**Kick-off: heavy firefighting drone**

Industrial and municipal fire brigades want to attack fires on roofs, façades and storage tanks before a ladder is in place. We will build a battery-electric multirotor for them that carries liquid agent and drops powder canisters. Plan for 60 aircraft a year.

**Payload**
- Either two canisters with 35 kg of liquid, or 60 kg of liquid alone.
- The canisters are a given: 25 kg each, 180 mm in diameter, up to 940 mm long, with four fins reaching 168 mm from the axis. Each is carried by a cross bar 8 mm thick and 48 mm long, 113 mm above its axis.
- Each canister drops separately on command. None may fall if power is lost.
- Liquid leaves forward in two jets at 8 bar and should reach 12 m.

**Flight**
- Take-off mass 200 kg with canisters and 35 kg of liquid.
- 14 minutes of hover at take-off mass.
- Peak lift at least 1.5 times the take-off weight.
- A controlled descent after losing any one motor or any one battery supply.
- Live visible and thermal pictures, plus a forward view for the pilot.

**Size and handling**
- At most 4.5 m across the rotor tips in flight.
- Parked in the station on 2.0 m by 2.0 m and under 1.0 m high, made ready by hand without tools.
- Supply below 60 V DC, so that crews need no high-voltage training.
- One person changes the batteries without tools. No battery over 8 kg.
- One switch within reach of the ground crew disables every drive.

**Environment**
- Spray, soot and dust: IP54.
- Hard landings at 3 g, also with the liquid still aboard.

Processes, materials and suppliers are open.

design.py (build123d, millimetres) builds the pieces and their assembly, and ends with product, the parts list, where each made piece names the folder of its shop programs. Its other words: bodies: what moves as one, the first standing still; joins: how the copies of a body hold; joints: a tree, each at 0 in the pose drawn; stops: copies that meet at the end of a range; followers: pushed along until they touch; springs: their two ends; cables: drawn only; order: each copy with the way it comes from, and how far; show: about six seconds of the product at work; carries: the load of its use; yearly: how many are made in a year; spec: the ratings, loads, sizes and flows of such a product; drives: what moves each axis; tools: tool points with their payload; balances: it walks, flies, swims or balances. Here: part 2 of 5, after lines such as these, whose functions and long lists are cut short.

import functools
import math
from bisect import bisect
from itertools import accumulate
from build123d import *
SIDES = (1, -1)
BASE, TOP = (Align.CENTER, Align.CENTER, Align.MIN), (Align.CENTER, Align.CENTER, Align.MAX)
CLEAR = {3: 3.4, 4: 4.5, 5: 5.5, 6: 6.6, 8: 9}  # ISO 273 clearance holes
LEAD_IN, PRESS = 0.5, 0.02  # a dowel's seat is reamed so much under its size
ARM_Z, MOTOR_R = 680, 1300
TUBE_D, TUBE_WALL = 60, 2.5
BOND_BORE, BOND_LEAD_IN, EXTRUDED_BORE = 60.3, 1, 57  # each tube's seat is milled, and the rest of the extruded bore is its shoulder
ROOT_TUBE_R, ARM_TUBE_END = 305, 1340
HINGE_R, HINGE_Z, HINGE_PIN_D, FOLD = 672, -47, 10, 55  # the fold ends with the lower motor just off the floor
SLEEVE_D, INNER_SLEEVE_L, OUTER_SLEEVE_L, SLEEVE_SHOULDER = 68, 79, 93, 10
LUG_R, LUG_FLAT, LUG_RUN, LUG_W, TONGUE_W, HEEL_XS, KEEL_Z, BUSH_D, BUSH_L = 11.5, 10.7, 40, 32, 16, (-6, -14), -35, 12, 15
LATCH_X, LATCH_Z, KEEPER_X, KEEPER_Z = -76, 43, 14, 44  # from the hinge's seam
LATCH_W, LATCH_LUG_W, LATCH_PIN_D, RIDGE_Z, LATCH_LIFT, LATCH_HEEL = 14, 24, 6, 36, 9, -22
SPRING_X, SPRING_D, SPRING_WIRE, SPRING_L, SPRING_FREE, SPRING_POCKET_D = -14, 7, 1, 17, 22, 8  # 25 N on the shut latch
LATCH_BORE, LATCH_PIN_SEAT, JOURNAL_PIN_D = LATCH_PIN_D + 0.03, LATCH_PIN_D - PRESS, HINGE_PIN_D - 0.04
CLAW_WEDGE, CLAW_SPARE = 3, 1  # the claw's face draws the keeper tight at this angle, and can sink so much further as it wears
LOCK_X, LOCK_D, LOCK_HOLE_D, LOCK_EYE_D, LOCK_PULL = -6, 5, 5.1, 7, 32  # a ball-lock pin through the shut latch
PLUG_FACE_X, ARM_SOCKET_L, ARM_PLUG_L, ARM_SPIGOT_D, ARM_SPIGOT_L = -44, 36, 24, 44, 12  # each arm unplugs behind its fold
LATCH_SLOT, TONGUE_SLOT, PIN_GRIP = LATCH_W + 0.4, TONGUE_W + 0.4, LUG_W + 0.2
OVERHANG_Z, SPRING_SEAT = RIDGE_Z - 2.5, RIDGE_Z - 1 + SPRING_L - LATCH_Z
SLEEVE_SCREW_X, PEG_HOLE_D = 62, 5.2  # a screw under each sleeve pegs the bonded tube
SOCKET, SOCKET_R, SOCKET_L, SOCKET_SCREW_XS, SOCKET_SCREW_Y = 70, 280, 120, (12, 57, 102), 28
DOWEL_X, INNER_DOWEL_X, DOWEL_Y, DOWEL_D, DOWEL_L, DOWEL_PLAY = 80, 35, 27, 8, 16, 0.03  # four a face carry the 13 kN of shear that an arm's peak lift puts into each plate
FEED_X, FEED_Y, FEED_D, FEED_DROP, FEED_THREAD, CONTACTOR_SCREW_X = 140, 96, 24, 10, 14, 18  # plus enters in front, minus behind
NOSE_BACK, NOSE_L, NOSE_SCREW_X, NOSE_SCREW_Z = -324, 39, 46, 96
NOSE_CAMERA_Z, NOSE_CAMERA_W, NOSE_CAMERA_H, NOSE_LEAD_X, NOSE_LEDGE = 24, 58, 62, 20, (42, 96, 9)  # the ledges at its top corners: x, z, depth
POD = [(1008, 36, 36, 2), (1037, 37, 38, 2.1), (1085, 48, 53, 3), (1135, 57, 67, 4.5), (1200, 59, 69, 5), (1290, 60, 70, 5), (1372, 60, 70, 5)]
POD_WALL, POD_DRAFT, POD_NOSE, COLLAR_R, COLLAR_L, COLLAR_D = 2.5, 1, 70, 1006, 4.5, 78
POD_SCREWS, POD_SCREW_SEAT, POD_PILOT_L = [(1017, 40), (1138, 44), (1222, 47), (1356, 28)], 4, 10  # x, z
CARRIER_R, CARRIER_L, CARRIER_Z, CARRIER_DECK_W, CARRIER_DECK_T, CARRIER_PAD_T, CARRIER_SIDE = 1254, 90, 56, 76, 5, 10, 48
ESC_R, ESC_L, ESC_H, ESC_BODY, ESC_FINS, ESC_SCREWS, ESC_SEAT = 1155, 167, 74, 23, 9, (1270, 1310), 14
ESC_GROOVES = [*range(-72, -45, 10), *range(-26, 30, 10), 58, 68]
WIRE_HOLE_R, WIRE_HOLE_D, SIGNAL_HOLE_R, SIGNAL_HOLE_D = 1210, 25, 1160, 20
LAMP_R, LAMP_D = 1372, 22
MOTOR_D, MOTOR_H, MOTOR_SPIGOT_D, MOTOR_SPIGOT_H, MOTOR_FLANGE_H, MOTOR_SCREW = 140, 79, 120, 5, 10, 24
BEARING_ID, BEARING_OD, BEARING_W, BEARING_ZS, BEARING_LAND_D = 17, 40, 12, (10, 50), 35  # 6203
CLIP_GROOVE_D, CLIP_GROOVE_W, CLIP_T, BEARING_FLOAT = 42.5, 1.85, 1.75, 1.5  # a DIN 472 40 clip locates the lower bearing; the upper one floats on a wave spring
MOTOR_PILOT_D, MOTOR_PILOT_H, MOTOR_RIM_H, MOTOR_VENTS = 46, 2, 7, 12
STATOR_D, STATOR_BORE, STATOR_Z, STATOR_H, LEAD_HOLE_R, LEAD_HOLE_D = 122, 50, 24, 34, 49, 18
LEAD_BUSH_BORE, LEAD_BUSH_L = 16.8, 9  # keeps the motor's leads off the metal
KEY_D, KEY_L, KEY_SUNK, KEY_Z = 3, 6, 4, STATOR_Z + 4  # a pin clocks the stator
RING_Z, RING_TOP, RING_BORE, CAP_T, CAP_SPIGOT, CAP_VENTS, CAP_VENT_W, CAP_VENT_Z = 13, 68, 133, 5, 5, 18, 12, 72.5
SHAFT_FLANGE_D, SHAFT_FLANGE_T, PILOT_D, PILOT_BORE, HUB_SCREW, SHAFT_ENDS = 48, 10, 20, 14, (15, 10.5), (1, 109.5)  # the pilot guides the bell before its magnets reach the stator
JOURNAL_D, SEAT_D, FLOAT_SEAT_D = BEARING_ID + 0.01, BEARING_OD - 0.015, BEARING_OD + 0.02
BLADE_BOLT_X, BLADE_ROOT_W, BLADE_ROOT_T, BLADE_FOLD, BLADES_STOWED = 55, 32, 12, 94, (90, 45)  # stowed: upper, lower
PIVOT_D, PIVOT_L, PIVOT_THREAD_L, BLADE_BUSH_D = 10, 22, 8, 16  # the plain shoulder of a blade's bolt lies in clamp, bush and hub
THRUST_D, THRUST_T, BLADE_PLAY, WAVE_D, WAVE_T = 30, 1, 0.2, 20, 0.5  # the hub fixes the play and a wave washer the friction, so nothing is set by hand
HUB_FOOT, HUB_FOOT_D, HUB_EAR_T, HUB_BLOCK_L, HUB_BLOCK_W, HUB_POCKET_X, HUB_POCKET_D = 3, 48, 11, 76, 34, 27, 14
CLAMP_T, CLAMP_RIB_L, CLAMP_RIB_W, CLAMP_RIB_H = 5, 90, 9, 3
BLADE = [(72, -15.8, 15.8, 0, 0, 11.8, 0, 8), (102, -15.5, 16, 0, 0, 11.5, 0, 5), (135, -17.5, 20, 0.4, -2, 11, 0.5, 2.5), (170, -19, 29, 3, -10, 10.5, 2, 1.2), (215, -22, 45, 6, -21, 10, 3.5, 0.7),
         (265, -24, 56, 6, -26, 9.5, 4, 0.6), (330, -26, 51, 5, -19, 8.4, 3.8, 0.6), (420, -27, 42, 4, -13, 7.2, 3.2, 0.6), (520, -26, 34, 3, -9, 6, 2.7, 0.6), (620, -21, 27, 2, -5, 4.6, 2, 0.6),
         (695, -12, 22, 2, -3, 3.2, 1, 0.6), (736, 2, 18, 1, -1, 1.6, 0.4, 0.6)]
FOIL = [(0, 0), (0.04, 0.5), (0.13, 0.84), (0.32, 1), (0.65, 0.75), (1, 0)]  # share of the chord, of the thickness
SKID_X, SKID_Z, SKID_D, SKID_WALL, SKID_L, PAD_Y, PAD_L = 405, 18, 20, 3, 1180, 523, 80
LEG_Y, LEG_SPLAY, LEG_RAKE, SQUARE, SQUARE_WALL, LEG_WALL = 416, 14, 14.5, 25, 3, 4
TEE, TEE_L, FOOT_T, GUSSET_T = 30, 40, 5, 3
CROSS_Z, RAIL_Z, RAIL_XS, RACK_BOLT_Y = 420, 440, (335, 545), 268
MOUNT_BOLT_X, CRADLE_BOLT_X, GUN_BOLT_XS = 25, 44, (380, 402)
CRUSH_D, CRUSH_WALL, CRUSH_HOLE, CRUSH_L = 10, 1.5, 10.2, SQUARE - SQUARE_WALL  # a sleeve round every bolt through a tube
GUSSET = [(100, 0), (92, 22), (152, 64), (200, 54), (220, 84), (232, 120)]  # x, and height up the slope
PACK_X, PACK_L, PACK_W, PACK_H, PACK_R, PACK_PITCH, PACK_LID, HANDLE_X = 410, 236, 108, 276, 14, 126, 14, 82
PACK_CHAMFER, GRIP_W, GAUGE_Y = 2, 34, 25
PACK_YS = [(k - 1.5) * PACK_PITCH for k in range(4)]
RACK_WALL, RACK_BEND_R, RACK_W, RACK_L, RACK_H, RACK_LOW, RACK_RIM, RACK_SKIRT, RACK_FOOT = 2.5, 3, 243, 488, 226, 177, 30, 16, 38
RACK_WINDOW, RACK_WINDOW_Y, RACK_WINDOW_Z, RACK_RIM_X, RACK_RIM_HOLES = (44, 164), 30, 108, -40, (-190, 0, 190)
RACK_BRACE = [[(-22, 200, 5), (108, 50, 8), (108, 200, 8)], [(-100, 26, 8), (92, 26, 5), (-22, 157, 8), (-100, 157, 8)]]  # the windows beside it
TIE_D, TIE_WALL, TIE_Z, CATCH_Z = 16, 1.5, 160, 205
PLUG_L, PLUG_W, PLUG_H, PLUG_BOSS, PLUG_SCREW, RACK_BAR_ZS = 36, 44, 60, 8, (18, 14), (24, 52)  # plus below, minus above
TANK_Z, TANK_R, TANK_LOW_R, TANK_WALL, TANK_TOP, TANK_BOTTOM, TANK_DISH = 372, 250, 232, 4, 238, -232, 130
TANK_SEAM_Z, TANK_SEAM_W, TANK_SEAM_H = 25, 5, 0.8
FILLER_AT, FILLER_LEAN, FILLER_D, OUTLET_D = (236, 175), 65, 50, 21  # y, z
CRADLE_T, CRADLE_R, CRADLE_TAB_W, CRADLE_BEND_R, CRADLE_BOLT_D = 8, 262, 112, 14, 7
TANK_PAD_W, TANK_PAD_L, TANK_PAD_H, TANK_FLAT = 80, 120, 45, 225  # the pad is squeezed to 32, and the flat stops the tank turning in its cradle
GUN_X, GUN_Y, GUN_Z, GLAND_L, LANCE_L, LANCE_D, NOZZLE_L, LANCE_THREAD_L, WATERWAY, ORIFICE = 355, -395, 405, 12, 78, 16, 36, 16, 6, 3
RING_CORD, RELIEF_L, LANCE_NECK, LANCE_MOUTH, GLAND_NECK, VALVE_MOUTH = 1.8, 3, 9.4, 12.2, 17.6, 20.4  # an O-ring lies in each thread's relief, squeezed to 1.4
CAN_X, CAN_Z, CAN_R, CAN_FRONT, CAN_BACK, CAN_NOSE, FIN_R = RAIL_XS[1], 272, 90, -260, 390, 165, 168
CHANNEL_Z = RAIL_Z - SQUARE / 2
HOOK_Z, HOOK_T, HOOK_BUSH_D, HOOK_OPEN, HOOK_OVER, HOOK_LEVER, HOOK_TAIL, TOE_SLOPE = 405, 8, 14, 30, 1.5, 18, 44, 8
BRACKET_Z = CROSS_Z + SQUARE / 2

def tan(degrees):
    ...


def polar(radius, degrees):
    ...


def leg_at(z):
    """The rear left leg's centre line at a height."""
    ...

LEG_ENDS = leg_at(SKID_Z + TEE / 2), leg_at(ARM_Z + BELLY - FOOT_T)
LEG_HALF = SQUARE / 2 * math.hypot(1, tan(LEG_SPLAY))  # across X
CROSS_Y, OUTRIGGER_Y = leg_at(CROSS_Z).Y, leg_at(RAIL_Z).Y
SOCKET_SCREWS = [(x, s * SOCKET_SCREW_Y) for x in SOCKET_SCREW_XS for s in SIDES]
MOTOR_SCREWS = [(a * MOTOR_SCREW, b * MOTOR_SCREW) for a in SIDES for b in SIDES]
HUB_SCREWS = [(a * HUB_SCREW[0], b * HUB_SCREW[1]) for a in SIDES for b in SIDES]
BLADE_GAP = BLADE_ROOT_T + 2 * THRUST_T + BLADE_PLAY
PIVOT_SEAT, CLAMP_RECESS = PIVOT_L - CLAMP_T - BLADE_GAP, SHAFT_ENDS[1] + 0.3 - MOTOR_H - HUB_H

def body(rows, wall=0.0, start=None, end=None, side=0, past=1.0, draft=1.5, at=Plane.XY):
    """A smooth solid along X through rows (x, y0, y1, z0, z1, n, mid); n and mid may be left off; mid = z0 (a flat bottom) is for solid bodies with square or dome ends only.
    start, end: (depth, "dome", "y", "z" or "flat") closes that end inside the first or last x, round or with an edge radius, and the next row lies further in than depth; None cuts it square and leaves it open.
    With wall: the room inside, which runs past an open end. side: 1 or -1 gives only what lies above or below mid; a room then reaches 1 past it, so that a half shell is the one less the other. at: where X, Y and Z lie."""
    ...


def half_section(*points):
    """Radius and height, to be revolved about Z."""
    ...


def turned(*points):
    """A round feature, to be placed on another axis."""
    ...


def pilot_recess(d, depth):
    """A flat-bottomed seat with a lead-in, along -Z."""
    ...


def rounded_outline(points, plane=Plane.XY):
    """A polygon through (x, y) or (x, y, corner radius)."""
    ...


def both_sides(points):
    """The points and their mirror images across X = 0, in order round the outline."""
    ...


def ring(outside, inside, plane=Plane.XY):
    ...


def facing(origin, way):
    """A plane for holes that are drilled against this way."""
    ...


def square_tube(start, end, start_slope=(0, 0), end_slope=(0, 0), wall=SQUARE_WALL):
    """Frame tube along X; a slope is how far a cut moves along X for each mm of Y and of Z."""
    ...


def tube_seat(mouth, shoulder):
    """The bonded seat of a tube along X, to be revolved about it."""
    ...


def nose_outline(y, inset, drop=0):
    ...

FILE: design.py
def make_nose():
    front, seat = NOSE_BACK - NOSE_L, NOSE_BACK - NOSE_L + 12
    with BuildPart() as nose:
        loft([nose_outline(NOSE_BACK, 0), nose_outline(front, 5, 11)])
        loft([nose_outline(NOSE_BACK, 3), nose_outline(seat + 3, 7, 7)], mode=Mode.SUBTRACT)
        loft([nose_outline(front, 15, 22), nose_outline(seat, 24, 26)], mode=Mode.SUBTRACT)
        with BuildSketch(Plane.XZ.offset(-seat)), Locations((0, NOSE_CAMERA_Z)):
            RectangleRounded(NOSE_CAMERA_W, NOSE_CAMERA_H, 8)
        extrude(amount=-3, mode=Mode.SUBTRACT)
        screws = [facing((s * NOSE_SCREW_X, front, NOSE_SCREW_Z - 6), (0, -1, 0)) for s in SIDES]
        with Locations(*screws):
            with Locations((0, 0, -NOSE_L)):
                Cylinder(5.5, NOSE_L - 2, align=BASE)
            CounterBoreHole(3.2 / 2, 3.2, NOSE_L - 3)
        x, z, depth = NOSE_LEDGE
        with Locations(*[(s * (x + 15), front, z) for s in SIDES]):
            Box(30, 2 * depth, 30, align=BASE, mode=Mode.SUBTRACT)
    return nose.part


def make_nose_camera():
    with BuildPart() as camera:  # looks along +Z
        with BuildSketch():
            RectangleRounded(NOSE_CAMERA_W + 10, NOSE_CAMERA_H + 10, 8)
        extrude(amount=-18)
        with BuildSketch():
            RectangleRounded(NOSE_CAMERA_W - 0.6, NOSE_CAMERA_H - 0.6, 8)
        extrude(amount=5)
        with Locations((0, 8, 5)):
            Cone(11, 14, 3, align=TOP, mode=Mode.SUBTRACT)
        with Locations((-15, -18, 5), (15, -18, 5)):
            Hole(4, 1)
    return camera.part


def make_gps_antenna():
    with BuildPart() as antenna:
        revolve(half_section((0, -12), (4, -12), (4, 0), (16, 0), (16, 3), (13.5, 4), (13.5, 23), (11.5, 25), (0, 25)), Axis.Z)
    return antenna.part


# ---------------------------------------------------------------- arm and folding joint
def make_root_tube():
    with BuildPart() as tube:  # origin at its inner end
        extrude(ring(TUBE_D, TUBE_D - 2 * TUBE_WALL, Plane.YZ), HINGE_R - SLEEVE_SHOULDER - ROOT_TUBE_R)
        with Locations(facing((SOCKET_R + DOWEL_X - ROOT_TUBE_R, TUBE_D / 2, 0), (0, 1, 0)), facing((HINGE_R - SLEEVE_SCREW_X - ROOT_TUBE_R, 0, -TUBE_D / 2), (0, 0, -1))):
            Hole(PEG_HOLE_D / 2, 2 * TUBE_WALL)
    return tube.part


def make_arm_tube():
    with BuildPart() as tube:  # origin on the hinge's seam
        extrude(ring(TUBE_D, TUBE_D - 2 * TUBE_WALL, Plane.YZ.offset(SLEEVE_SHOULDER)), ARM_TUBE_END - HINGE_R - SLEEVE_SHOULDER)
        with Locations(facing((SLEEVE_SCREW_X, 0, -TUBE_D / 2), (0, 0, -1))):
            Hole(PEG_HOLE_D / 2, 2 * TUBE_WALL)
        with Locations(facing((WIRE_HOLE_R - HINGE_R, 0, 0), (0, 1, 0))):
            Hole(WIRE_HOLE_D / 2)
        with Locations((SIGNAL_HOLE_R - HINGE_R, 0, TUBE_D / 2)):
            Hole(SIGNAL_HOLE_D / 2, TUBE_D / 4)
        with Locations(*[facing((x - HINGE_R, 0, 0), (0, 1, 0)) for x in ESC_SCREWS]):
            Hole(CLEAR[5] / 2)
    return tube.part


def sleeve_section():
    """The sleeve with the ribs that its lugs are cut from."""
    with BuildSketch(Plane.YZ) as section:
        Circle(SLEEVE_D / 2)
        Rectangle(LATCH_LUG_W, 56, align=(Align.CENTER, Align.MIN))
        Rectangle(LUG_W, 64, align=(Align.CENTER, Align.MAX))
        fillet([v for v in vertices() if abs(math.hypot(v.X, v.Y) - SLEEVE_D / 2) < 0.01 and abs(v.Y) > 1], 6.5)
    return section.sketch


def lug_outline(way, heel=False):
    """The hinge's lug from the side; way is where its sleeve lies. Folded, the heel lies flat on the other sleeve's keel."""
    def touch(point, turn):
        return polar(LUG_R, math.degrees(math.atan2(point[1], point[0]) + turn * math.acos(LUG_R / math.hypot(*point))))

    root = (way * LUG_RUN, KEEL_Z - HINGE_Z)
    with BuildSketch(Plane.XZ.offset(0)) as outline:
        with Locations((0, HINGE_Z)):
            Circle(LUG_R)
            if heel:
                near, far = (tuple(Vector(x, root[1]).rotate(Axis.Z, FOLD))[:2] for x in HEEL_XS)
                Polygon((0, 0), touch(near, -1), near, far, touch(far, 1), align=None)
            with Locations((0, LUG_FLAT)):
                Rectangle(2 * LUG_R, LUG_R, align=(Align.CENTER, Align.MIN), mode=Mode.SUBTRACT)
            rib = [(0, 0), touch(root, -way), (*root, 10), (way * (LUG_RUN + 10), root[1]), (way * (LUG_RUN + 10), root[1] + 3), (0, root[1] + 3)]
            add(rounded_outline(rib[::way]))
    return outline.sketch


def sleeve_blank(way, length, *latch_lugs):
    """Either half of the folding joint, with its seam at X = 0."""
    with BuildPart() as side:
        with Locations((way * length / 2, 0, (RIDGE_Z + KEEL_Z) / 2)):
            Box(length, SLEEVE_D + 2, RIDGE_Z - KEEL_Z)
        extrude(lug_outline(way, heel=way > 0), LUG_W, both=True)
        for lug in latch_lugs:
            extrude(rounded_outline(lug, Plane.XZ), LUG_W, both=True)
    with BuildPart() as sleeve:
        extrude(sleeve_section(), 2 * length, both=True)
        add(side.part, mode=Mode.INTERSECT)
        bore = [(0, 0), (0, TUBE_D / 2 - TUBE_WALL + 1), (1, TUBE_D / 2 - TUBE_WALL), (SLEEVE_SHOULDER, TUBE_D / 2 - TUBE_WALL), (SLEEVE_SHOULDER, 0)]
        revolve(rounded_outline([(way * x, r) for x, r in bore]), Axis.X, mode=Mode.SUBTRACT)
        revolve(tube_seat(way * length, way * SLEEVE_SHOULDER), Axis.X, mode=Mode.SUBTRACT)
        with Locations((0, 0, RIDGE_Z)):
            Box(4 * length, LATCH_SLOT, 30, align=BASE, mode=Mode.SUBTRACT)
        with Locations(facing((way * SLEEVE_SCREW_X, 0, KEEL_Z), (0, 0, -1))):
            Hole(5 / 2, 8)
    return sleeve.part


def make_inner_sleeve():
    lug = [(LATCH_X - 23, OVERHANG_Z), (LATCH_X + 30, OVERHANG_Z), (LATCH_X + 30, RIDGE_Z), (LATCH_X + 22, RIDGE_Z, 10), (LATCH_X + 6, LATCH_Z + 8, 6), (LATCH_X - 12, LATCH_Z + 8, 6), (LATCH_X - 23, LATCH_Z)]
    lock_lug = [(LOCK_X - 26, RIDGE_Z - 2), (0, RIDGE_Z - 2), (0, KEEPER_Z + 8, 5), (LOCK_X - 6, KEEPER_Z + 8, 6), (LOCK_X - 16, RIDGE_Z, 10), (LOCK_X - 26, RIDGE_Z)]
    with BuildPart() as sleeve:
        add(sleeve_blank(-1, INNER_SLEEVE_L, lug, lock_lug))
        with Locations(facing((LOCK_X, 0, KEEPER_Z), (0, 1, 0))):
            Hole(LOCK_HOLE_D / 2)
        with Locations((0, 0, KEEL_Z)):
            Box(4 * LUG_RUN, TONGUE_SLOT, 30, align=TOP, mode=Mode.SUBTRACT)
        with Locations(facing((0, 0, HINGE_Z), (0, 1, 0))):
            Hole(HINGE_PIN_D / 2)
        with Locations(facing((LATCH_X, 0, LATCH_Z), (0, 1, 0))):
            Hole(LATCH_PIN_SEAT / 2)
        with Locations((LATCH_X + SPRING_X, 0, RIDGE_Z)):
            Hole(SPRING_POCKET_D / 2, 1)
    return sleeve.part


def make_outer_sleeve():
    lug = [(0, RIDGE_Z - 2), (KEEPER_X + 32, RIDGE_Z - 2), (KEEPER_X + 32, RIDGE_Z), (KEEPER_X + 24, RIDGE_Z, 10), (KEEPER_X + 6, KEEPER_Z + 8, 6), (0, KEEPER_Z + 8, 5)]
    with BuildPart() as sleeve:
        add(sleeve_blank(1, OUTER_SLEEVE_L, lug))
        with Locations(*[(0, s * (TONGUE_W + LUG_W) / 2, KEEL_Z) for s in SIDES]):
            Box(4 * LUG_RUN, LUG_W, 30, align=TOP, mode=Mode.SUBTRACT)
        with Locations(facing((0, 0, HINGE_Z), (0, 1, 0))):
            Hole(BUSH_D / 2)
        with Locations(facing((KEEPER_X, 0, KEEPER_Z), (0, 1, 0))):
            Hole(LATCH_PIN_SEAT / 2)
    return sleeve.part


def clevis_pin(grip):
    r = JOURNAL_PIN_D / 2
    with BuildPart() as pin:  # the groove takes a DIN 6799 8 clip
        revolve(half_section((0, 3), (7.5, 3), (8, 2.5), (8, 0), (r, 0), (r, -grip), (4, -grip), (4, -grip - 1.1), (r, -grip - 1.1), (r, -grip - 3), (r - 0.7, -grip - 3.7), (0, -grip - 3.7)), Axis.Z)
    return pin.part


def make_hinge_pin():
    return clevis_pin(PIN_GRIP)


def make_latch():
    """Origin on its pivot. The claw's face is a self-locking wedge, which the spring drives down on the keeper until the joint has no play."""
    keeper, level, lock = KEEPER_X - LATCH_X, KEEPER_Z - LATCH_Z, LOCK_X - LATCH_X
    roof, toe = level + LATCH_PIN_D / 2 + CLAW_SPARE, -5.5
    top, foot = (keeper + LATCH_PIN_D / 2 / math.cos(math.radians(CLAW_WEDGE)) + (level - z) * tan(CLAW_WEDGE) for z in (roof, toe))
    heel = (RIDGE_Z - LATCH_Z) / math.cos(math.radians(LATCH_LIFT)) - LATCH_HEEL * tan(LATCH_LIFT)
    eye = [(lock - 12, roof, 6), (lock - 5, toe, 5), (lock + 5, toe, 5), (lock + 10, roof, 3)]
    outline = [(LATCH_HEEL, heel), (-5, -6, 6), (7, -6, 5), (16, roof, 8), *eye, (top, roof, 2.7), (foot, toe), (foot + 2, toe), (top + 15, roof, 2), (top + 6, 13, 8),
               (-16, 13, 20), (-42, 25, 1.5), (-44, 21, 1.5), (-25, 10, 6)]
    with BuildPart() as latch:
        extrude(rounded_outline(outline, Plane.XZ), LATCH_W / 2, both=True)
        with Locations(facing((0, 0, 0), (0, 1, 0))):
            Hole(LATCH_BORE / 2)
        with Locations(facing((lock, 0, level), (0, 1, 0))):
            Hole(LOCK_EYE_D / 2)
        with Locations((SPRING_X, 0, SPRING_SEAT)):
            Cylinder(SPRING_POCKET_D / 2, SPRING_L, align=TOP, mode=Mode.SUBTRACT)
    return latch.part


def arm_spigot(play):
    """The plug's keyed nose with its locking bead, along -Z from the joint face."""
    r = ARM_SPIGOT_D / 2 + play
    with BuildPart() as spigot:
        revolve(half_section((0, 0), (r, 0), (r, -6), (r + 0.6, -6), (r, -9), (r, 1 - ARM_SPIGOT_L), (r - 1, -ARM_SPIGOT_L - play), (0, -ARM_SPIGOT_L - play)), Axis.Z)
        with Locations((r - 4, 0)):
            Box(r, 2 * r, 3 * ARM_SPIGOT_L, align=(Align.MIN, Align.CENTER, Align.CENTER), mode=Mode.SUBTRACT)
    return spigot.part


def make_arm_socket():
    r = TUBE_D / 2 - TUBE_WALL - 0.15
    with BuildPart() as socket:  # potted into the root tube, which it seals, and pegged by the sleeve's screw
        revolve(half_section((0, 0), (r, 0), (r, 1 - ARM_SOCKET_L), (r - 1, -ARM_SOCKET_L), (0, -ARM_SOCKET_L)), Axis.Z)
        add(arm_spigot(0.1), mode=Mode.SUBTRACT)
        with Locations(facing((r, 0, -SLEEVE_SCREW_X - PLUG_FACE_X), (1, 0, 0))):
            Hole(PEG_HOLE_D / 2, 6)
    return socket.part


def make_arm_plug():
    with BuildPart() as plug:
        revolve(half_section((0, 0), (25, 0), (25, 6), (22.5, 9), (22.5, ARM_PLUG_L - 4), (24, ARM_PLUG_L - 3), (24, ARM_PLUG_L), (0, ARM_PLUG_L)), Axis.Z)
        add(arm_spigot(0))
    return plug.part


# ---------------------------------------------------------------- pod
def carrier_section():
    with BuildSketch(Plane.YZ) as section:
        Circle(BOND_BORE / 2 + 4)
        with Locations(*[(0, s * (CARRIER_Z - CARRIER_DECK_T / 2)) for s in SIDES]):
            Rectangle(CARRIER_DECK_W, CARRIER_DECK_T)
        with GridLocations(2 * MOTOR_SCREW - 3, 2 * CARRIER_Z - CARRIER_PAD_T, 2, 2):
            Rectangle(16, CARRIER_PAD_T)
        with Locations(*[(s * 17, 0) for s in SIDES]):
            Rectangle(5, 2 * CARRIER_Z - 2)
        Rectangle(2 * CARRIER_SIDE, 12)
        with Locations(*[(s * (CARRIER_SIDE - 2.5), 0) for s in SIDES]):
            Rectangle(5, 30)
        Circle(EXTRUDED_BORE / 2, mode=Mode.SUBTRACT)
        fillet([v for v in vertices() if abs(v.Y) > 1], 1)
    return section.sketch


def make_motor_carrier():
    with BuildPart() as carrier:  # origin on the motors' axis
        extrude(Pos(CARRIER_R - MOTOR_R, 0, 0) * carrier_section(), CARRIER_L)
        with Locations(*[facing((x, y, s * CARRIER_Z), (0, 0, s)) for x, y in MOTOR_SCREWS for s in SIDES]):
            Hole(6 / 2, CARRIER_PAD_T + 1)
        revolve(tube_seat(CARRIER_R - MOTOR_R, ARM_TUBE_END - MOTOR_R), Axis.X, mode=Mode.SUBTRACT)
        with Locations(*[facing((0, 0, s * CARRIER_Z), (0, 0, s)) for s in SIDES]):
            add(pilot_recess(MOTOR_PILOT_D, MOTOR_PILOT_H + LEAD_IN), mode=Mode.SUBTRACT)
        with Locations(*[facing((x - MOTOR_R, 0, 0), (0, 1, 0)) for x in ESC_SCREWS]):
            Hole(5 / 2)
    return carrier.part


POD_ROWS = [(x - MOTOR_R, -h, h, -w, w, n, 0) for x, h, w, n in POD]
POD_BOSSES = [(x - MOTOR_R, s * y) for x, y in POD_SCREWS for s in SIDES]  # the screw's seat, then its mate's pilot


def boss(d, low, high):
    """A drafted column that widens upward."""
    return turned((0, low), (d / 2, low), (d / 2 + (high - low) * tan(POD_DRAFT), high), (0, high))


@functools.cache
def pod_form():
    """One side of a pod as a solid, with its collar and screw pockets."""
    face, back = COLLAR_R - MOTOR_R, COLLAR_R + COLLAR_L - MOTOR_R
    with BuildPart() as form:
        with BuildSketch(Plane.YZ.offset(face)):
            Circle(COLLAR_D / 2)
        extrude(amount=COLLAR_L)
        extrude(rounded_outline([(face, 0), (back, 0), (back - 0.5, COLLAR_D / 2 + 1), (face + 0.5, COLLAR_D / 2 + 1)], Plane.XZ), COLLAR_D, both=True, mode=Mode.INTERSECT)
        add(body(POD_ROWS, end=(POD_NOSE, "y"), side=1))
        with Locations(*POD_BOSSES[:2]):
            Cone(5, 4.8, POD_PILOT_L, align=BASE)
        for n, at in enumerate(POD_BOSSES):
            if n != 1:
                add(Pos(*at) * boss(6.2, (POD_SCREW_SEAT, POD_PILOT_L)[n % 2], 75), mode=Mode.SUBTRACT)
    return form.part


@functools.cache
def pod_room():
    start = COLLAR_R + COLLAR_L - MOTOR_R - 0.5
    with BuildPart() as room:
        add(body(POD_ROWS, POD_WALL, end=(POD_NOSE, "y"), side=1))
        split(bisect_by=facing((start, 0, 0), (1, 0, -tan(POD_DRAFT))))
        add([Pos(*at) * boss(9.6, 0, 80) for at in POD_BOSSES[2:]], mode=Mode.SUBTRACT)
    return room.part


def pod_openings():
    """For the tube, the two motors, the speed controller, the lamp and the screws."""
    with BuildSketch(Plane.XY.offset(CARRIER_SIDE - 2)) as window, Locations((ESC_R + ESC_L / 2 - MOTOR_R, 0)):
        RectangleRounded(ESC_L + 2, ESC_H + 2, 7)
    motors = [facing((0, s * (CARRIER_Z - CARRIER_PAD_T), 0), (0, s, 0)) * Solid.make_cylinder(MOTOR_SPIGOT_D / 2 + 0.6, 30) for s in SIDES]
    ends = [facing((x - MOTOR_R, 0, 0), (1, 0, 0)) * Solid.make_cylinder(d / 2, 12) for x, d in ((COLLAR_R - 2, TUBE_D), (LAMP_R - 8, LAMP_D - 5.6))]
    screws = [Pos(*at, -0.5) * Solid.make_cone(*((1.7, 1.5), (1.15, 1.03))[n % 2], POD_PILOT_L + 1) for n, at in enumerate(POD_BOSSES)]
    return [Solid.extrude_taper(window.sketch.face(), (0, 0, 30), POD_DRAFT), *motors, *ends, *screws]


def make_pod_cover():
    """One side of a pod, lying on its joint face, with its origin on the motors' axis; the other is the same piece turned over."""
    with BuildPart() as cover:
        add(pod_form())
        add(pod_room(), mode=Mode.SUBTRACT)
        add(pod_openings(), mode=Mode.SUBTRACT)
    return cover.part


def make_esc():
    """Its back lies on Z = 0, its origin on the motors' axis."""
    middle = ESC_R + ESC_L / 2 - MOTOR_R
    with BuildPart() as esc:
        with BuildSketch(), Locations((middle, 0)):
            RectangleRounded(ESC_L, ESC_H, 6)
        extrude(amount=ESC_BODY + ESC_FINS)
        with Locations((middle, 0, ESC_BODY)):
            with Locations(*[(x, 0) for x in ESC_GROOVES]):
                Box(6, ESC_H, ESC_FINS, align=BASE, mode=Mode.SUBTRACT)
            Box(62, 16, ESC_FINS, align=BASE)
        with Locations(*[(x - MOTOR_R, 0, ESC_BODY + ESC_FINS) for x in ESC_SCREWS]):
            CounterBoreHole(CLEAR[5] / 2, 5, ESC_BODY + ESC_FINS - ESC_SEAT)
    return esc.part


def make_lamp():
    r = LAMP_D / 2
    with BuildPart() as lamp:  # its groove lies in the covers' wall
        revolve(half_section((0, -14), (r, -14), (r, -4.2), (r - 3, -4.2), (r - 3, 0.2), (r, 0.2), (r, 3), (r - 2, 6), (r - 6, 8), (0, 9)), Axis.Z)
    return lamp.part


# ---------------------------------------------------------------- motor and rotor
def make_motor_base():
    (first, second), c = BEARING_ZS, LEAD_IN
    low, high, top, groove = first + BEARING_W, second - BEARING_FLOAT, second + BEARING_W, first - CLIP_GROOVE_W
    seat, loose, land, neck, pilot, rim = SEAT_D / 2, FLOAT_SEAT_D / 2, BEARING_LAND_D / 2, STATOR_BORE / 2 - 0.03, MOTOR_PILOT_D / 2 - 0.03, MOTOR_D / 2 - 1
    outside = [(pilot - c, -MOTOR_PILOT_H), (pilot, c - MOTOR_PILOT_H), (pilot, 0), (MOTOR_SPIGOT_D / 2 - c, 0), (MOTOR_SPIGOT_D / 2, c), (MOTOR_SPIGOT_D / 2, MOTOR_SPIGOT_H), (rim, MOTOR_SPIGOT_H), (rim, MOTOR_RIM_H),
               (LEAD_HOLE_R - LEAD_HOLE_D / 2, MOTOR_FLANGE_H), (neck + 3, MOTOR_FLANGE_H), (neck + 3, STATOR_Z), (neck, STATOR_Z), (neck, top - c), (neck - c, top)]
    inside = [(loose + c, top), (loose, top - c), (loose, high), (land, high), (land, low), (seat, low), (seat, first), (CLIP_GROOVE_D / 2, first), (CLIP_GROOVE_D / 2, groove), (seat, groove),
              (seat, c - MOTOR_PILOT_H), (seat + c, -MOTOR_PILOT_H)]
    with BuildPart() as base:
        revolve(half_section(*outside, *inside), Axis.Z)
        with Locations(*MOTOR_SCREWS):
            Hole(CLEAR[6] / 2)
        with PolarLocations(LEAD_HOLE_R, MOTOR_VENTS):  # one takes the leads, the others cooling air
            Hole(LEAD_HOLE_D / 2)
        with Locations(facing((STATOR_BORE / 2, 0, KEY_Z), (1, 0, 0))):
            Hole((KEY_D - PRESS) / 2, KEY_SUNK + LEAD_IN)
    return base.part


def make_lead_bush():
    bore, r = LEAD_BUSH_BORE / 2, LEAD_HOLE_D / 2 + PRESS
    with BuildPart() as bush:
        revolve(half_section((bore, 0), (bore + LEAD_IN, -1), (r + 1, -1), (r + 1, 0), (r, 0), (r, LEAD_BUSH_L), (bore, LEAD_BUSH_L)), Axis.Z)
    return bush.part


def make_stator():
    with BuildPart() as stator:  # 36 wound teeth; Z = 0 is the stack's underside
        with BuildSketch():
            Circle(STATOR_D / 2)
            with PolarLocations(STATOR_D / 2, 36):
                Rectangle(8, 2.5, mode=Mode.SUBTRACT)
            Circle(STATOR_BORE / 2, mode=Mode.SUBTRACT)
            Rectangle(STATOR_BORE / 2 + KEY_L - KEY_SUNK + LEAD_IN, KEY_D + 0.1, align=(Align.MIN, Align.CENTER), mode=Mode.SUBTRACT)  # keyway
            with Locations(*MOTOR_SCREWS):  # windows in its hub, over the motor's screws
                Circle(11 / 2, mode=Mode.SUBTRACT)
        extrude(amount=STATOR_H)
        revolve(half_section((41, -3), (44, -6), (53, -6), (56, -3), (56, STATOR_H + 3), (53, STATOR_H + 6), (44, STATOR_H + 6), (41, STATOR_H + 3)), Axis.Z)
    return stator.part


def make_magnet_ring():
    with BuildPart() as rotor:
        extrude(ring(MOTOR_D, RING_BORE, Plane.XY.offset(RING_Z)), RING_TOP - RING_Z)
        with BuildSketch(Plane.XY.offset(STATOR_Z)):
            add(ring(RING_BORE + 1, STATOR_D + 1.6))
            with PolarLocations(STATOR_D / 2, 14):  # 42 magnets in packs of three
                Rectangle(9, 2, mode=Mode.SUBTRACT)
        extrude(amount=STATOR_H)
        with Locations(*[facing((*polar(MOTOR_D / 2, 20 * k), RING_Z + 14), (*polar(1, 20 * k), 0)) for k in range(CAP_VENTS)]):
            Hole(2.5, 1.5)
    return rotor.part


def make_bell_cap():
    under, foot, spigot, c = MOTOR_H - CAP_T, RING_TOP - CAP_SPIGOT, RING_BORE / 2 - 0.03, LEAD_IN
    with BuildPart() as cap:
        revolve(half_section((PILOT_D / 2, MOTOR_H), (PILOT_D / 2, under + c), (PILOT_D / 2 + c, under), (spigot - 4, under), (spigot - 4, foot), (spigot - c, foot), (spigot, foot + c),
                             (spigot, RING_TOP), (MOTOR_D / 2, RING_TOP), (MOTOR_D / 2, MOTOR_H - 1), (MOTOR_D / 2 - 1, MOTOR_H)), Axis.Z)
        with Locations((0, 0, CAP_VENT_Z)), PolarLocations(spigot, CAP_VENTS):
            Box(16, CAP_VENT_W, 12, align=TOP, mode=Mode.SUBTRACT)
        with Locations(*HUB_SCREWS):
            Hole(CLEAR[6] / 2)
    return cap.part


def make_motor_shaft():
    top, under, r, c = BEARING_ZS[1] + BEARING_W, MOTOR_H - CAP_T, JOURNAL_D / 2, LEAD_IN
    flange, pilot, low, (foot, head) = SHAFT_FLANGE_D / 2, PILOT_D / 2 - 0.02, BEARING_ZS[0], SHAFT_ENDS
    with BuildPart() as shaft:  # M16 x 1.5 at the foot
        revolve(half_section((0, foot), (7, foot), (8, foot + 1), (8, low - 2.5), (6.9, low - 2.5), (6.9, low + 0.5), (8, low + 0.5), (r, low + 0.5 + c), (r, top), (11, top), (11, under - SHAFT_FLANGE_T), (flange - c, under - SHAFT_FLANGE_T),
                             (flange, under - SHAFT_FLANGE_T + c), (flange, under), (pilot, under), (pilot, head - 2 * c), (pilot - 2 * c, head), (PILOT_BORE / 2, head), (PILOT_BORE / 2, under), (0, under - PILOT_BORE / 2 * tan(20))), Axis.Z)
        with Locations(*HUB_SCREWS):
            Hole(6 / 2)
    return shaft.part


def make_rotor_hub():
    ears = HUB_FOOT + HUB_EAR_T
    with BuildPart() as hub:
        Cylinder(HUB_FOOT_D / 2, ears, align=BASE)
        with BuildSketch(Plane.XY.offset(HUB_FOOT)):
            SlotCenterToCenter(2 * BLADE_BOLT_X, HUB_BLOCK_W)
            Circle(HUB_FOOT_D / 2)
            fillet([v for v in vertices() if 1 < abs(v.X) < 20 and abs(v.Y) > 1], 8)
        extrude(amount=HUB_EAR_T)
        with BuildSketch(Plane.XY.offset(ears)):
            RectangleRounded(HUB_BLOCK_L, HUB_BLOCK_W, 4)
        extrude(amount=BLADE_GAP)
        with Locations(facing((0, 0, 0), (0, 0, -1))):
            CounterSinkHole(PILOT_D / 2, PILOT_D / 2 + LEAD_IN, counter_sink_angle=90)
        with Locations(*HUB_SCREWS):
            Hole(CLEAR[6] / 2)
        with GridLocations(2 * HUB_POCKET_X, 0, 2, 1):
            Hole(HUB_POCKET_D / 2)
        with Locations(*[(s * BLADE_BOLT_X, 0, ears) for s in SIDES]):
            CounterBoreHole(8 / 2, PIVOT_D / 2, PIVOT_SEAT)
    return hub.part


def make_blade_clamp():
    with BuildPart() as clamp:
        with BuildSketch():
            SlotCenterToCenter(2 * BLADE_BOLT_X, HUB_BLOCK_W)
        extrude(amount=CLAMP_T)
        with BuildSketch(Plane.XY.offset(CLAMP_T)):
            SlotOverall(CLAMP_RIB_L, CLAMP_RIB_W)
        extrude(amount=CLAMP_RIB_H)
        with Locations(*HUB_SCREWS):
            Hole(CLEAR[6] / 2)
        with Locations(facing((0, 0, 0), (0, 0, -1))):
            add(pilot_recess(PILOT_D, CLAMP_RECESS), mode=Mode.SUBTRACT)  # the shaft's pilot centres it
        with Locations(*[facing((s * BLADE_BOLT_X, 0, 0), (0, 0, -1)) for s in SIDES]):
            CounterBoreHole(PIVOT_D / 2, WAVE_D / 2 + LEAD_IN, WAVE_T)
    return clamp.part


def blade_section(row, hand):
    radius, lead, trail, z_lead, z_trail, thick, camber, edge = row
    upper, lower = ([(radius - BLADE_BOLT_X, hand * (lead + (trail - lead) * u), z_lead + (z_trail - z_lead + 4 * camber * (1 - u)) * u + s * (edge + (thick - edge) * h) / 2) for u, h in FOIL] for s in SIDES)
    steps = list(range(len(FOIL)))
    return Wire([Edge.make_spline(upper, parameters=steps), Edge.make_line(upper[-1], lower[-1]), Edge.make_spline(lower[::-1], parameters=steps), Edge.make_line(lower[0], upper[0])])

@functools.cache
def blade_form(hand):
    """A bought carbon blade, with its origin on its bolt."""
    with BuildPart() as blade:
        with BuildSketch():
            Circle(BLADE_ROOT_W / 2)
            Rectangle(BLADE[0][0] - BLADE_BOLT_X + 2, BLADE_ROOT_W, align=(Align.MIN, Align.CENTER))
        extrude(amount=BLADE_ROOT_T / 2, both=True)
        add(Solid.make_loft([blade_section(row, hand) for row in BLADE]))
        Hole(BLADE_BUSH_D / 2)
    return blade.part


def make_upper_blade():
    return blade_form(1)  # turns clockwise, seen from above


def make_lower_blade():
    return blade_form(-1)  # its mirror image


# ---------------------------------------------------------------- landing frame
LEG_PLANE = Plane((0, 0, 0), x_dir=LEG_ENDS[1] - LEG_ENDS[0], z_dir=(1, 0, tan(LEG_SPLAY)))
LEG_L, LEG_CUT = (LEG_ENDS[1] - LEG_ENDS[0]).length, (-LEG_PLANE.y_dir.Z / LEG_PLANE.x_dir.Z, -LEG_PLANE.z_dir.Z / LEG_PLANE.x_dir.Z)
CROSS_HALF, OUTRIGGER_ENDS, RAIL_HALF = leg_at(CROSS_Z).X - LEG_HALF, (leg_at(RAIL_Z).X + LEG_HALF, CAN_X + SQUARE / 2), OUTRIGGER_Y - SQUARE / 2


def make_leg():
    with BuildPart() as leg:
        add(square_tube(-LEG_L / 2, LEG_L / 2, LEG_CUT, LEG_CUT, LEG_WALL))
        with Locations(facing((0, 0, SQUARE / 2), (0, 0, 1))):
            Hole(1.5, 2 * LEG_WALL)  # vent for welding and coating
    return leg.part


def make_cross_tube():
    with BuildPart() as tube:
        add(square_tube(-CROSS_HALF, CROSS_HALF, (0, tan(LEG_SPLAY)), (0, -tan(LEG_SPLAY))))
        with Locations(*[(s * MOUNT_BOLT_X, 0, SQUARE / 2) for s in SIDES], *[facing((s * CRADLE_BOLT_X, -SQUARE / 2, 0), (0, -1, 0)) for s in SIDES]):
            CounterBoreHole(CLEAR[6] / 2, CRUSH_HOLE / 2, SQUARE / 2)
    return tube.part


def make_outrigger():
    with BuildPart() as tube:
        add(square_tube(*OUTRIGGER_ENDS, (0, -tan(LEG_SPLAY))))
        with Locations(*[facing((x, 0, -SQUARE / 2), (0, 0, -1)) for x in (*GUN_BOLT_XS, CAN_X)]):
            CounterBoreHole(CLEAR[6] / 2, CRUSH_HOLE / 2, SQUARE / 2)
    return tube.part


def make_rail():
    with BuildPart() as tube:
        add(square_tube(-RAIL_HALF, RAIL_HALF))
        with Locations(*[(s * RACK_BOLT_Y, 0, SQUARE / 2) for s in SIDES]):
            CounterBoreHole(CLEAR[6] / 2, CRUSH_HOLE / 2, SQUARE / 2)
    return tube.part


def make_gusset():
    def on_leg(height):
        return leg_at(BRACKET_Z + 0.4 + height * math.cos(math.radians(LEG_RAKE))).X - LEG_HALF - 0.1, height

    with BuildPart() as gusset:
        with BuildSketch():
            add(rounded_outline([on_leg(0), on_leg(GUSSET[-1][1] + 12), GUSSET[-1], *[(*p, 14) for p in GUSSET[-2:1:-1]], GUSSET[1], GUSSET[0]]))
            add(rounded_outline([(212, 8, 8), (266, 8, 8), (246, 62, 10), (214, 42, 12)]), mode=Mode.SUBTRACT)
            with Locations((166, 24)):
                SlotOverall(32, 22, mode=Mode.SUBTRACT)
        extrude(amount=GUSSET_T)
    return gusset.part


def make_leg_plate():
    with BuildPart() as plate:
        with BuildSketch():
            with Locations((SOCKET_L / 2, 0)):
                RectangleRounded(SOCKET_L - 2, SOCKET + 6, 8)
            with Locations(*SOCKET_SCREWS):
                Circle(CLEAR[6] / 2, mode=Mode.SUBTRACT)
            with Locations((32, 0)):
                Circle(18, mode=Mode.SUBTRACT)
        extrude(amount=FOOT_T)
    return plate.part


def make_skid_tee():
    with BuildPart() as tee:  # the skid runs along Z
        Box(TEE, TEE, TEE_L)
        Hole((SKID_D + 0.5) / 2)
        with Locations(facing((0, -TEE / 2, 0), (0, -1, 0))):  # a screw passes through the skid into the far wall
            CounterBoreHole(5 / 2, PEG_HOLE_D / 2, TEE / 2)
    return tee.part


def make_skid():
    with BuildPart() as skid:
        extrude(ring(SKID_D, SKID_D - 2 * SKID_WALL), SKID_L / 2, both=True)
        with Locations(*[facing((0, 0, s * LEG_ENDS[0].Y), (1, 0, 0)) for s in SIDES]):
            Hole(PEG_HOLE_D / 2)  # drilled to the welded frame
    return skid.part


def make_tube_plug():
    with BuildPart() as plug:
        bore = SQUARE - 2 * SQUARE_WALL
        Box(bore - 2, bore - 2, 6, align=TOP)
        with Locations((0, 0, -2), (0, 0, -5)):  # ribs
            Box(bore + 0.8, bore + 0.8, 1, align=TOP)
        with BuildSketch():
            RectangleRounded(SQUARE, SQUARE, SQUARE_WALL)
        extrude(amount=3, taper=20)
    return plug.part


def make_skid_cap():
    with BuildPart() as cap:  # origin on the skid's end; the toe turns up
        with Locations(Plane.XZ.offset(16)):
            Cylinder(13, 26, align=TOP)
        with Locations((0, 28, 19)):
            Sphere(18)
        loft([Plane.XZ.offset(-8) * Face(Wire.make_circle(12.5)), Plane((0, 24, 16), x_dir=(1, 0, 0), z_dir=(0, -4, -3)) * Face(Wire.make_circle(14))])
        with Locations(Plane.XZ.offset(16)):
            Hole((SKID_D + 0.3) / 2, 16)
    return cap.part


def make_whip_antenna():
    """Z runs up the leg that its clip grips; the whip hangs on the +Y side."""
    with BuildPart() as whip:  # the clip's rubber lining is left off
        with BuildSketch():
            RectangleRounded(SQUARE + 5, SQUARE + 5, 3)
            RectangleRounded(SQUARE, SQUARE, SQUARE_WALL, mode=Mode.SUBTRACT)
            with Locations((0, -SQUARE)):
                Rectangle(SQUARE - 1.2, SQUARE + 4, mode=Mode.SUBTRACT)
        extrude(amount=24)
        with Locations((0, SQUARE / 2 + 7, 12)):
            Box(18, 12, 24)
        with Locations(Location((8, SQUARE / 2 + 21, 0), (0, -LEG_SPLAY, 0))):
            add(turned((0, 150), (9, 150), (11, 140), (11, 60), (17, 50), (17, 6), (8, -6), (6, -18), (5, -160), (3, -170), (2, -325), (0, -325)))
    return whip.part


# ---------------------------------------------------------------- battery racks
# A rack's origin lies under the middle of its floor; +X is outboard
def outer_wall_holes():
    """Y along the rack, and height."""
    with BuildSketch() as holes:
        with Locations(*[(y + s * RACK_WINDOW_Y, RACK_WINDOW_Z) for y in PACK_YS for s in SIDES]):
            RectangleRounded(*RACK_WINDOW, 5)
        with Locations(*[(y, CATCH_Z - 5) for y in PACK_YS]):
            RectangleRounded(26, 10, 2)
    return holes.sketch


def inner_wall_holes():
    with BuildSketch() as holes:
        with Locations(*[(y, sum(RACK_BAR_ZS) / 2) for y in PACK_YS]):
            RectangleRounded(26, 48, 3)
        with Locations(*[(y, 118) for y in PACK_YS]):
            RectangleRounded(92, 84, 10)
    return holes.sketch


def floor_holes():
    with BuildSketch() as holes:
        with Locations(*[(18, y) for y in PACK_YS]):
            RectangleRounded(166, 80, 10)
        with Locations(*[(RACK_WALL - RACK_W / 2 + PLUG_SCREW[0], y + s * PLUG_SCREW[1]) for y in PACK_YS for s in SIDES]):
            Circle(CLEAR[4] / 2)
    return holes.sketch


def make_rack_trough():
    t, r, half, rim = RACK_WALL, RACK_BEND_R, RACK_W / 2, RACK_W / 2 + RACK_RIM
    section = [(-half, RACK_LOW), (-half, 0, r + t), (half, 0, r + t), (half, RACK_H - t, r), (rim - t, RACK_H - t, r), (rim - t, RACK_H - RACK_SKIRT), (rim, RACK_H - RACK_SKIRT),
               (rim, RACK_H, r + t), (half - t, RACK_H, r + t), (half - t, t, r), (t - half, t, r), (t - half, RACK_LOW)]
    with BuildPart() as trough:
        extrude(rounded_outline(section, Plane.XZ), RACK_L / 2, both=True)
        extrude(Plane.YZ.offset(half) * outer_wall_holes(), t, both=True, mode=Mode.SUBTRACT)
        extrude(Plane.YZ.offset(-half) * inner_wall_holes(), t, both=True, mode=Mode.SUBTRACT)
        extrude(floor_holes(), t, both=True, mode=Mode.SUBTRACT)
        with Locations(*[(half + RACK_RIM / 2, y, RACK_H) for y in RACK_RIM_HOLES]):
            Hole(3, t)
    return trough.part


def rack_end_outline(low, high):
    """An end wall, from one height to another, with the ears that carry its flanges."""
    half, rim, post = RACK_W / 2, RACK_W / 2 + RACK_RIM, RACK_W / 2 + 8
    with BuildSketch() as outline:
        add(rounded_outline([(-half, low), (rim, low), (rim, RACK_SKIRT), (post, RACK_SKIRT + 10, 6), (post, RACK_H - RACK_SKIRT, 4), (rim, RACK_H - RACK_SKIRT), (rim, high), (RACK_RIM_X, high),
                             (RACK_RIM_X, RACK_H - RACK_SKIRT), (RACK_RIM_X - 33, RACK_LOW, 6), (-half, RACK_LOW)]))
        for window in RACK_BRACE:
            add(rounded_outline(window), mode=Mode.SUBTRACT)
    return outline.sketch


def rack_end(way):
    """Its inner face lies on Y = 0; rim and foot are bent this way."""
    t, r = RACK_WALL, RACK_BEND_R
    section = [(0, 0, r + t), (RACK_FOOT, 0), (RACK_FOOT, t), (t, t, r), (t, RACK_H - t, r), (RACK_RIM, RACK_H - t), (RACK_RIM, RACK_H), (0, RACK_H, r + t)]
    with BuildPart() as end:
        extrude(rounded_outline([(way * y, *rest) for y, *rest in section], Plane.YZ), RACK_W, both=True)
        extrude(Plane.XZ * rack_end_outline(-1, RACK_H + 1), 2 * RACK_FOOT, both=True, mode=Mode.INTERSECT)
        with Locations(*[(x - PACK_X, way * (RACK_BOLT_Y - RACK_L / 2), t) for x in RAIL_XS]):
            Hole(CLEAR[6] / 2, t)
    return end.part


def make_left_hand_rack_end():
    return rack_end(1)


def make_right_hand_rack_end():
    return rack_end(-1)


def make_battery():
    with BuildPart() as pack:  # +X is outboard
        with BuildSketch():
            RectangleRounded(PACK_L, PACK_W, PACK_R)
        extrude(amount=PACK_H)
        chamfer(pack.edges().group_by(Axis.Z)[0], PACK_CHAMFER)  # clears the rack's bends
        with BuildSketch(Plane.XY.offset(PACK_H)):
            RectangleRounded(PACK_L - 6, PACK_W - 22, PACK_R)
        extrude(amount=PACK_LID, taper=35)
        with Locations((0, 0, PACK_H + 3 + 230)):
            Cylinder(230, GRIP_W, rotation=(90, 0, 0), mode=Mode.SUBTRACT)  # room for the fingers
        with BuildSketch(Plane.XY.offset(PACK_H - 44)):  # the lid's seam
            Rectangle(PACK_L, PACK_W)
            RectangleRounded(PACK_L - 2, PACK_W - 2, PACK_R - 1, mode=Mode.SUBTRACT)
        extrude(amount=1.5, mode=Mode.SUBTRACT)
        with Locations(*[(x, s * (PACK_W / 2 - 6), PACK_H) for x in (-50, 98) for s in SIDES]):
            Hole(3, 3)
        with Locations((-PACK_L / 2, 0, PACK_H - 12)):
            Box(16, 44, 12, mode=Mode.SUBTRACT)  # charging port
        with Locations((-PACK_L / 2, 0, 0)):
            Box(2 * PLUG_L, PLUG_W + 2, 2 * PLUG_H + 2, mode=Mode.SUBTRACT)
        with Locations(*[(14 - PACK_L / 2, s * 10, PLUG_H + 1) for s in SIDES]):
            Cylinder(4, 20, align=TOP)  # contacts
        # The pack's latch, which springs into a slot of the rack; the barb's top slopes to take up tolerance, and a thumb frees it above the rim
        face, top = PACK_L / 2, CATCH_Z - RACK_WALL - 0.1
        with Locations((face, 0, top - 52)):
            Box(16, 26, 94, align=BASE, mode=Mode.SUBTRACT)
        extrude(rounded_outline([(face - 2.5, top - 53), (face, top - 53), (face, top - 9), (face + 3, top - 1.5), (face + 3, top - 0.5), (face, top + 0.25), (face, top + 40), (face - 2.5, top + 40)], Plane.XZ), 10, both=True)
    return pack.part


def make_battery_handle():
    with BuildPart() as handle:
        with BuildSketch(), Locations(*[(s * HANDLE_X, 0) for s in SIDES]):
            RectangleRounded(38, GRIP_W, 4)
        extrude(amount=13, taper=10)
        with Locations((0, 0, 3)):
            Box(2 * HANDLE_X, GRIP_W - 10, 6, align=BASE)
    return handle.part


def make_battery_gauge():
    with BuildPart() as gauge:
        Box(64, 2, 0.4, align=BASE)
        with Locations((-26, 0)):
            Cylinder(8, 1.5, align=BASE)  # the pack's power button, which is the master switch
        with Locations((10, 0)), GridLocations(10, 0, 5, 1):
            Box(6, 9, 1.5, align=BASE)
    return gauge.part


def make_battery_socket():
    with BuildPart() as socket:  # its back lies on X = 0
        Box(PLUG_L, PLUG_W, PLUG_H, align=(Align.MIN, Align.CENTER, Align.MIN))
        chamfer(socket.edges().filter_by(Axis.Y).group_by(Axis.Z)[0].sort_by(Axis.X)[0], RACK_BEND_R)
        with Locations(*[(RACK_W / 2 - RACK_WALL - PACK_L / 2 + 14, s * 10, PLUG_H) for s in SIDES]):
            CounterSinkHole(4, 5, 21, 90)
        with Locations((0, 0, sum(RACK_BAR_ZS) / 2 - RACK_WALL)):
            Box(2 * PLUG_BOSS, 22, 44)  # holds the bars off the rack's wall
        with Locations(*[facing((-PLUG_BOSS, 0, z - RACK_WALL), (-1, 0, 0)) for z in RACK_BAR_ZS]):
            Hole(6 / 2, FEED_THREAD)
        with Locations(*[facing((PLUG_SCREW[0], s * PLUG_SCREW[1], 0), (0, 0, -1)) for s in SIDES]):
            Hole(4 / 2, 9)
    return socket.part


# ---------------------------------------------------------------- tank and spray guns
FILLER = Plane((0, *FILLER_AT), x_dir=(1, 0, 0), z_dir=(0, *polar(1, 90 - FILLER_LEAN)))


@functools.cache
def tank_form(wall):
    """The tank as a solid, less a wall; Z = 0 is the shoulder that it hangs on."""
    top, bottom, crown, sump = TANK_TOP - TANK_DISH, TANK_BOTTOM + TANK_DISH, 60, 40
    with BuildPart() as form:
        with BuildSketch(Plane.XZ):
            with BuildLine():
                upper = EllipticalCenterArc((crown, top), TANK_R - crown - wall, TANK_DISH - wall, start_angle=0, arc_size=90)
                lower = EllipticalCenterArc((sump, bottom), TANK_LOW_R - sump - wall, TANK_DISH - wall, start_angle=270, arc_size=90)
                seam = ThreePointArc(*((TANK_R - wall + TANK_SEAM_H * (n == 0), TANK_SEAM_Z + n * TANK_SEAM_W / 2) for n in (-1, 0, 1)))
                Polyline(lower @ 1, (TANK_LOW_R - wall, wall), (TANK_R - wall, wall), seam @ 0)
                Line(seam @ 1, upper @ 0)
                Polyline(upper @ 1, (0, TANK_TOP - wall), (0, TANK_BOTTOM + wall), lower @ 0)
            make_face()
            fillet(vertices().sort_by_distance((TANK_R, 0, 0))[0], 7 - wall)
            fillet(vertices().sort_by_distance((TANK_LOW_R - wall, wall, 0))[0], 2 + wall)
        revolve(axis=Axis.Z)
        flat = [(TANK_FLAT - wall, wall, 2 + wall), (TANK_FLAT - wall, TANK_BOTTOM), (TANK_LOW_R + 8, TANK_BOTTOM), (TANK_LOW_R + 8, wall)]
        extrude(rounded_outline(flat, Plane.YZ), 100, both=True, mode=Mode.SUBTRACT)
        with Locations(FILLER.offset(-wall)):
            Cone(54 - wall, 44 - wall, 60 - wall, align=TOP)
        fillet([edge for edge in form.edges(Select.LAST) if edge.geom_type == GeomType.BSPLINE], 4 + wall)
        fillet(form.edges().filter_by(GeomType.CIRCLE).sort_by_distance(FILLER.origin)[0], 7 - wall)
    return form.part


def make_tank():
    with BuildPart() as tank:
        add(tank_form(0))
        add(tank_form(TANK_WALL), mode=Mode.SUBTRACT)
        with Locations(FILLER):
            Hole(FILLER_D / 2, 2 * TANK_WALL)
        with Locations(facing((0, 0, TANK_BOTTOM), (0, 0, -1))):
            Hole(OUTLET_D / 2, 2 * TANK_WALL)
    return tank.part


def make_filler():
    with BuildPart() as filler:  # the vented cap unscrews from the welded neck; drawn as one
        revolve(half_section((21, -8), (FILLER_D / 2, -8), (FILLER_D / 2, 0), (35, 0), (35, 3), (29, 3), (29, 6), (34, 6), (34, 20), (32, 22), (0, 22), (0, 18), (21, 18)), Axis.Z)
        with Locations((0, 0, 6)), PolarLocations(34, 10):
            Box(4, 4, 14, align=BASE)
    return filler.part


def make_outlet():
    with BuildPart() as outlet:  # its spigot reaches up into the tank
        revolve(half_section((0, -34), (11, -34), (11, -4), (20, -4), (20, 0), (OUTLET_D / 2, 0), (OUTLET_D / 2, 10), (0, 10)), Axis.Z)
        with Locations(facing((0, 0, -22), (0, 1, 0))):
            Cylinder(10.5, 44, align=BASE)
        with Locations((0, 0, 10)):
            Hole(7, 38)
        with Locations(facing((0, 44, -22), (0, 1, 0))):
            CounterBoreHole(6, 16 / 2, 16, 44)  # takes the suction hose
    return outlet.part


CRADLE_HALF, CRADLE_H = CROSS_Y - SQUARE / 2, CROSS_Z + SQUARE / 2 - TANK_Z + CRADLE_T


def cradle_plan(reach):
    with BuildSketch() as plan:
        Circle(CRADLE_R)
        Rectangle(CRADLE_TAB_W, 2 * reach)
        fillet([v for v in vertices() if abs(math.hypot(v.X, v.Y) - CRADLE_R) < 0.01 and abs(v.Y) > 1], 20)
        with BuildSketch(mode=Mode.SUBTRACT):
            Circle(TANK_LOW_R + 2.2)
            split(bisect_by=Plane.XZ.offset(-TANK_FLAT - 2.2))
    return plan.sketch


def make_tank_cradle():
    t, r, knee = CRADLE_T, CRADLE_BEND_R, CRADLE_HALF - CRADLE_T - CRADLE_BEND_R
    with BuildPart() as cradle:
        extrude(cradle_plan(knee), t)
        tab = [(knee - 1, 0), (CRADLE_HALF, 0, r + t), (CRADLE_HALF, CRADLE_H), (CRADLE_HALF - t, CRADLE_H), (CRADLE_HALF - t, t, r), (knee - 1, t)]
        for plane in (Plane.YZ, Plane.YZ.rotated((0, 0, 180))):
            extrude(rounded_outline(tab, plane), CRADLE_TAB_W / 2, both=True)
        with Locations(*[facing((s * CRADLE_BOLT_X, 0, CRADLE_H - SQUARE / 2), (0, 1, 0)) for s in SIDES]):
            Hole(CRADLE_BOLT_D / 2)
    return cradle.part


def tank_pad_section():
    """A D profile of sponge rubber, its flat on top."""
    with BuildSketch(Plane.YZ) as section:
        Ellipse(TANK_PAD_W / 2, TANK_PAD_H)
        split(bisect_by=Plane.XZ)
    return section.sketch


def make_tank_pad():
    with BuildPart() as pad:
        extrude(tank_pad_section(), TANK_PAD_L / 2, both=True)
    return pad.part


def make_pump():
    with BuildPart() as pump:  # lies along X on its foot
        Box(80, SQUARE, 22, align=BASE)
        with Locations(facing((0, 14, 58), (1, 0, 0))):
            add(turned((0, -95), (36, -95), (40, -90), (40, 35), (46, 35), (46, 85), (38, 95), (0, 95)))
        for z, hose in ((36, 16), (58, 12), (80, 12)):  # push-in ports: the inlet and two outlets
            with Locations(facing((70, 76, z), (0, 1, 0))):
                Cylinder(hose / 2 + 3, 62, align=TOP)
                Hole(hose / 2, 16)
        with Locations(*[facing((s * MOUNT_BOLT_X, 0, 0), (0, 0, -1)) for s in SIDES]):
            Hole(6 / 2, 14)
    return pump.part


def gun_valve(side):
    """Origin at its mouth, which faces -Y; the saddle reaches outboard, and the tail takes a 12 mm hose."""
    saddle, y = CHANNEL_Z - GUN_Z, -OUTRIGGER_Y - GUN_Y
    with BuildPart() as valve:
        with Locations(facing((0, 0, 0), (0, 1, 0))):
            add(turned((VALVE_MOUTH / 2 + LEAD_IN, 0), (19, 0), (19, 26), (16, 30), (16, 104), (9, 108), (9, 128), (6, 128), (6, 112), (4, 112), (4, 20), (10, 20), (10, RELIEF_L), (VALVE_MOUTH / 2, RELIEF_L),
                       (VALVE_MOUTH / 2, LEAD_IN)))
        with Locations((side * 23, y, saddle)):
            Box(70, SQUARE, 12, align=TOP)
        extrude(rounded_outline([(20, 12), (72, 12), (72, 50), (20, 18)], Plane.YZ), 7, both=True)
        with Locations(*[(side * (x - GUN_X), y, saddle) for x in GUN_BOLT_XS]):
            Hole(6 / 2, 12)
    return valve.part


def make_left_valve():
    return gun_valve(1)


def make_right_valve():
    return gun_valve(-1)


def make_valve_lever():
    with BuildPart() as lever:  # locked open in flight, as the pump's own valve starts and stops the jets; drawn fast to its valve
        extrude(rounded_outline([(22, 19.3), (72, 50), (72, 56), (100, 60), (100, 67, 2), (70, 64, 10), (20, 28, 3)], Plane.YZ), 11, both=True)
        extrude(rounded_outline(both_sides([(11, 15), (6, 105)])), 80, mode=Mode.INTERSECT)
    return lever.part


def lance_socket(face, way):
    """The M12 hole that takes an end of the lance, with the seat for its O-ring: radius and height from the mouth inward."""
    mouth = LANCE_MOUTH / 2
    return [(r, face + way * depth) for r, depth in ((mouth + LEAD_IN, 0), (mouth, LEAD_IN), (mouth, RELIEF_L), (6, RELIEF_L), (6, LANCE_THREAD_L + 6))]


def make_gun_gland():
    bore, foot, socket = WATERWAY / 2 + 1, -LANCE_THREAD_L, lance_socket(GLAND_L, -1)
    with BuildPart() as gland:  # M20 x 1.5 into the valve
        revolve(half_section((bore, foot), (9, foot), (10, foot + 1), (10, -RELIEF_L), (GLAND_NECK / 2, -RELIEF_L), (GLAND_NECK / 2, 0), (21, 0), (21, GLAND_L - 2), (19, GLAND_L), *socket,
                             (bore, socket[-1][1] - 1.2)), Axis.Z)
    return gland.part


def make_lance():
    end = [(LANCE_D / 2, 0), (LANCE_NECK / 2, 0), (LANCE_NECK / 2, RELIEF_L), (6, RELIEF_L), (6, LANCE_THREAD_L - 1.2), (4.8, LANCE_THREAD_L), (WATERWAY / 2, LANCE_THREAD_L)]
    with BuildPart() as lance:
        revolve(half_section(*[(r, LANCE_L + z) for r, z in end], *[(r, -z) for r, z in end[::-1]]), Axis.Z)
    return lance.part


def make_nozzle():
    socket = lance_socket(0, 1)
    with BuildPart() as nozzle:
        revolve(half_section(*socket[::-1], (11.5, 0), (12, 0.5), (12, NOZZLE_L - 10), (9, NOZZLE_L), (ORIFICE / 2, NOZZLE_L), (ORIFICE / 2, socket[-1][1] + 2.7)), Axis.Z)
    return nozzle.part


# ---------------------------------------------------------------- canisters and releases
HOOK_DROP = CHANNEL_Z - HOOK_Z
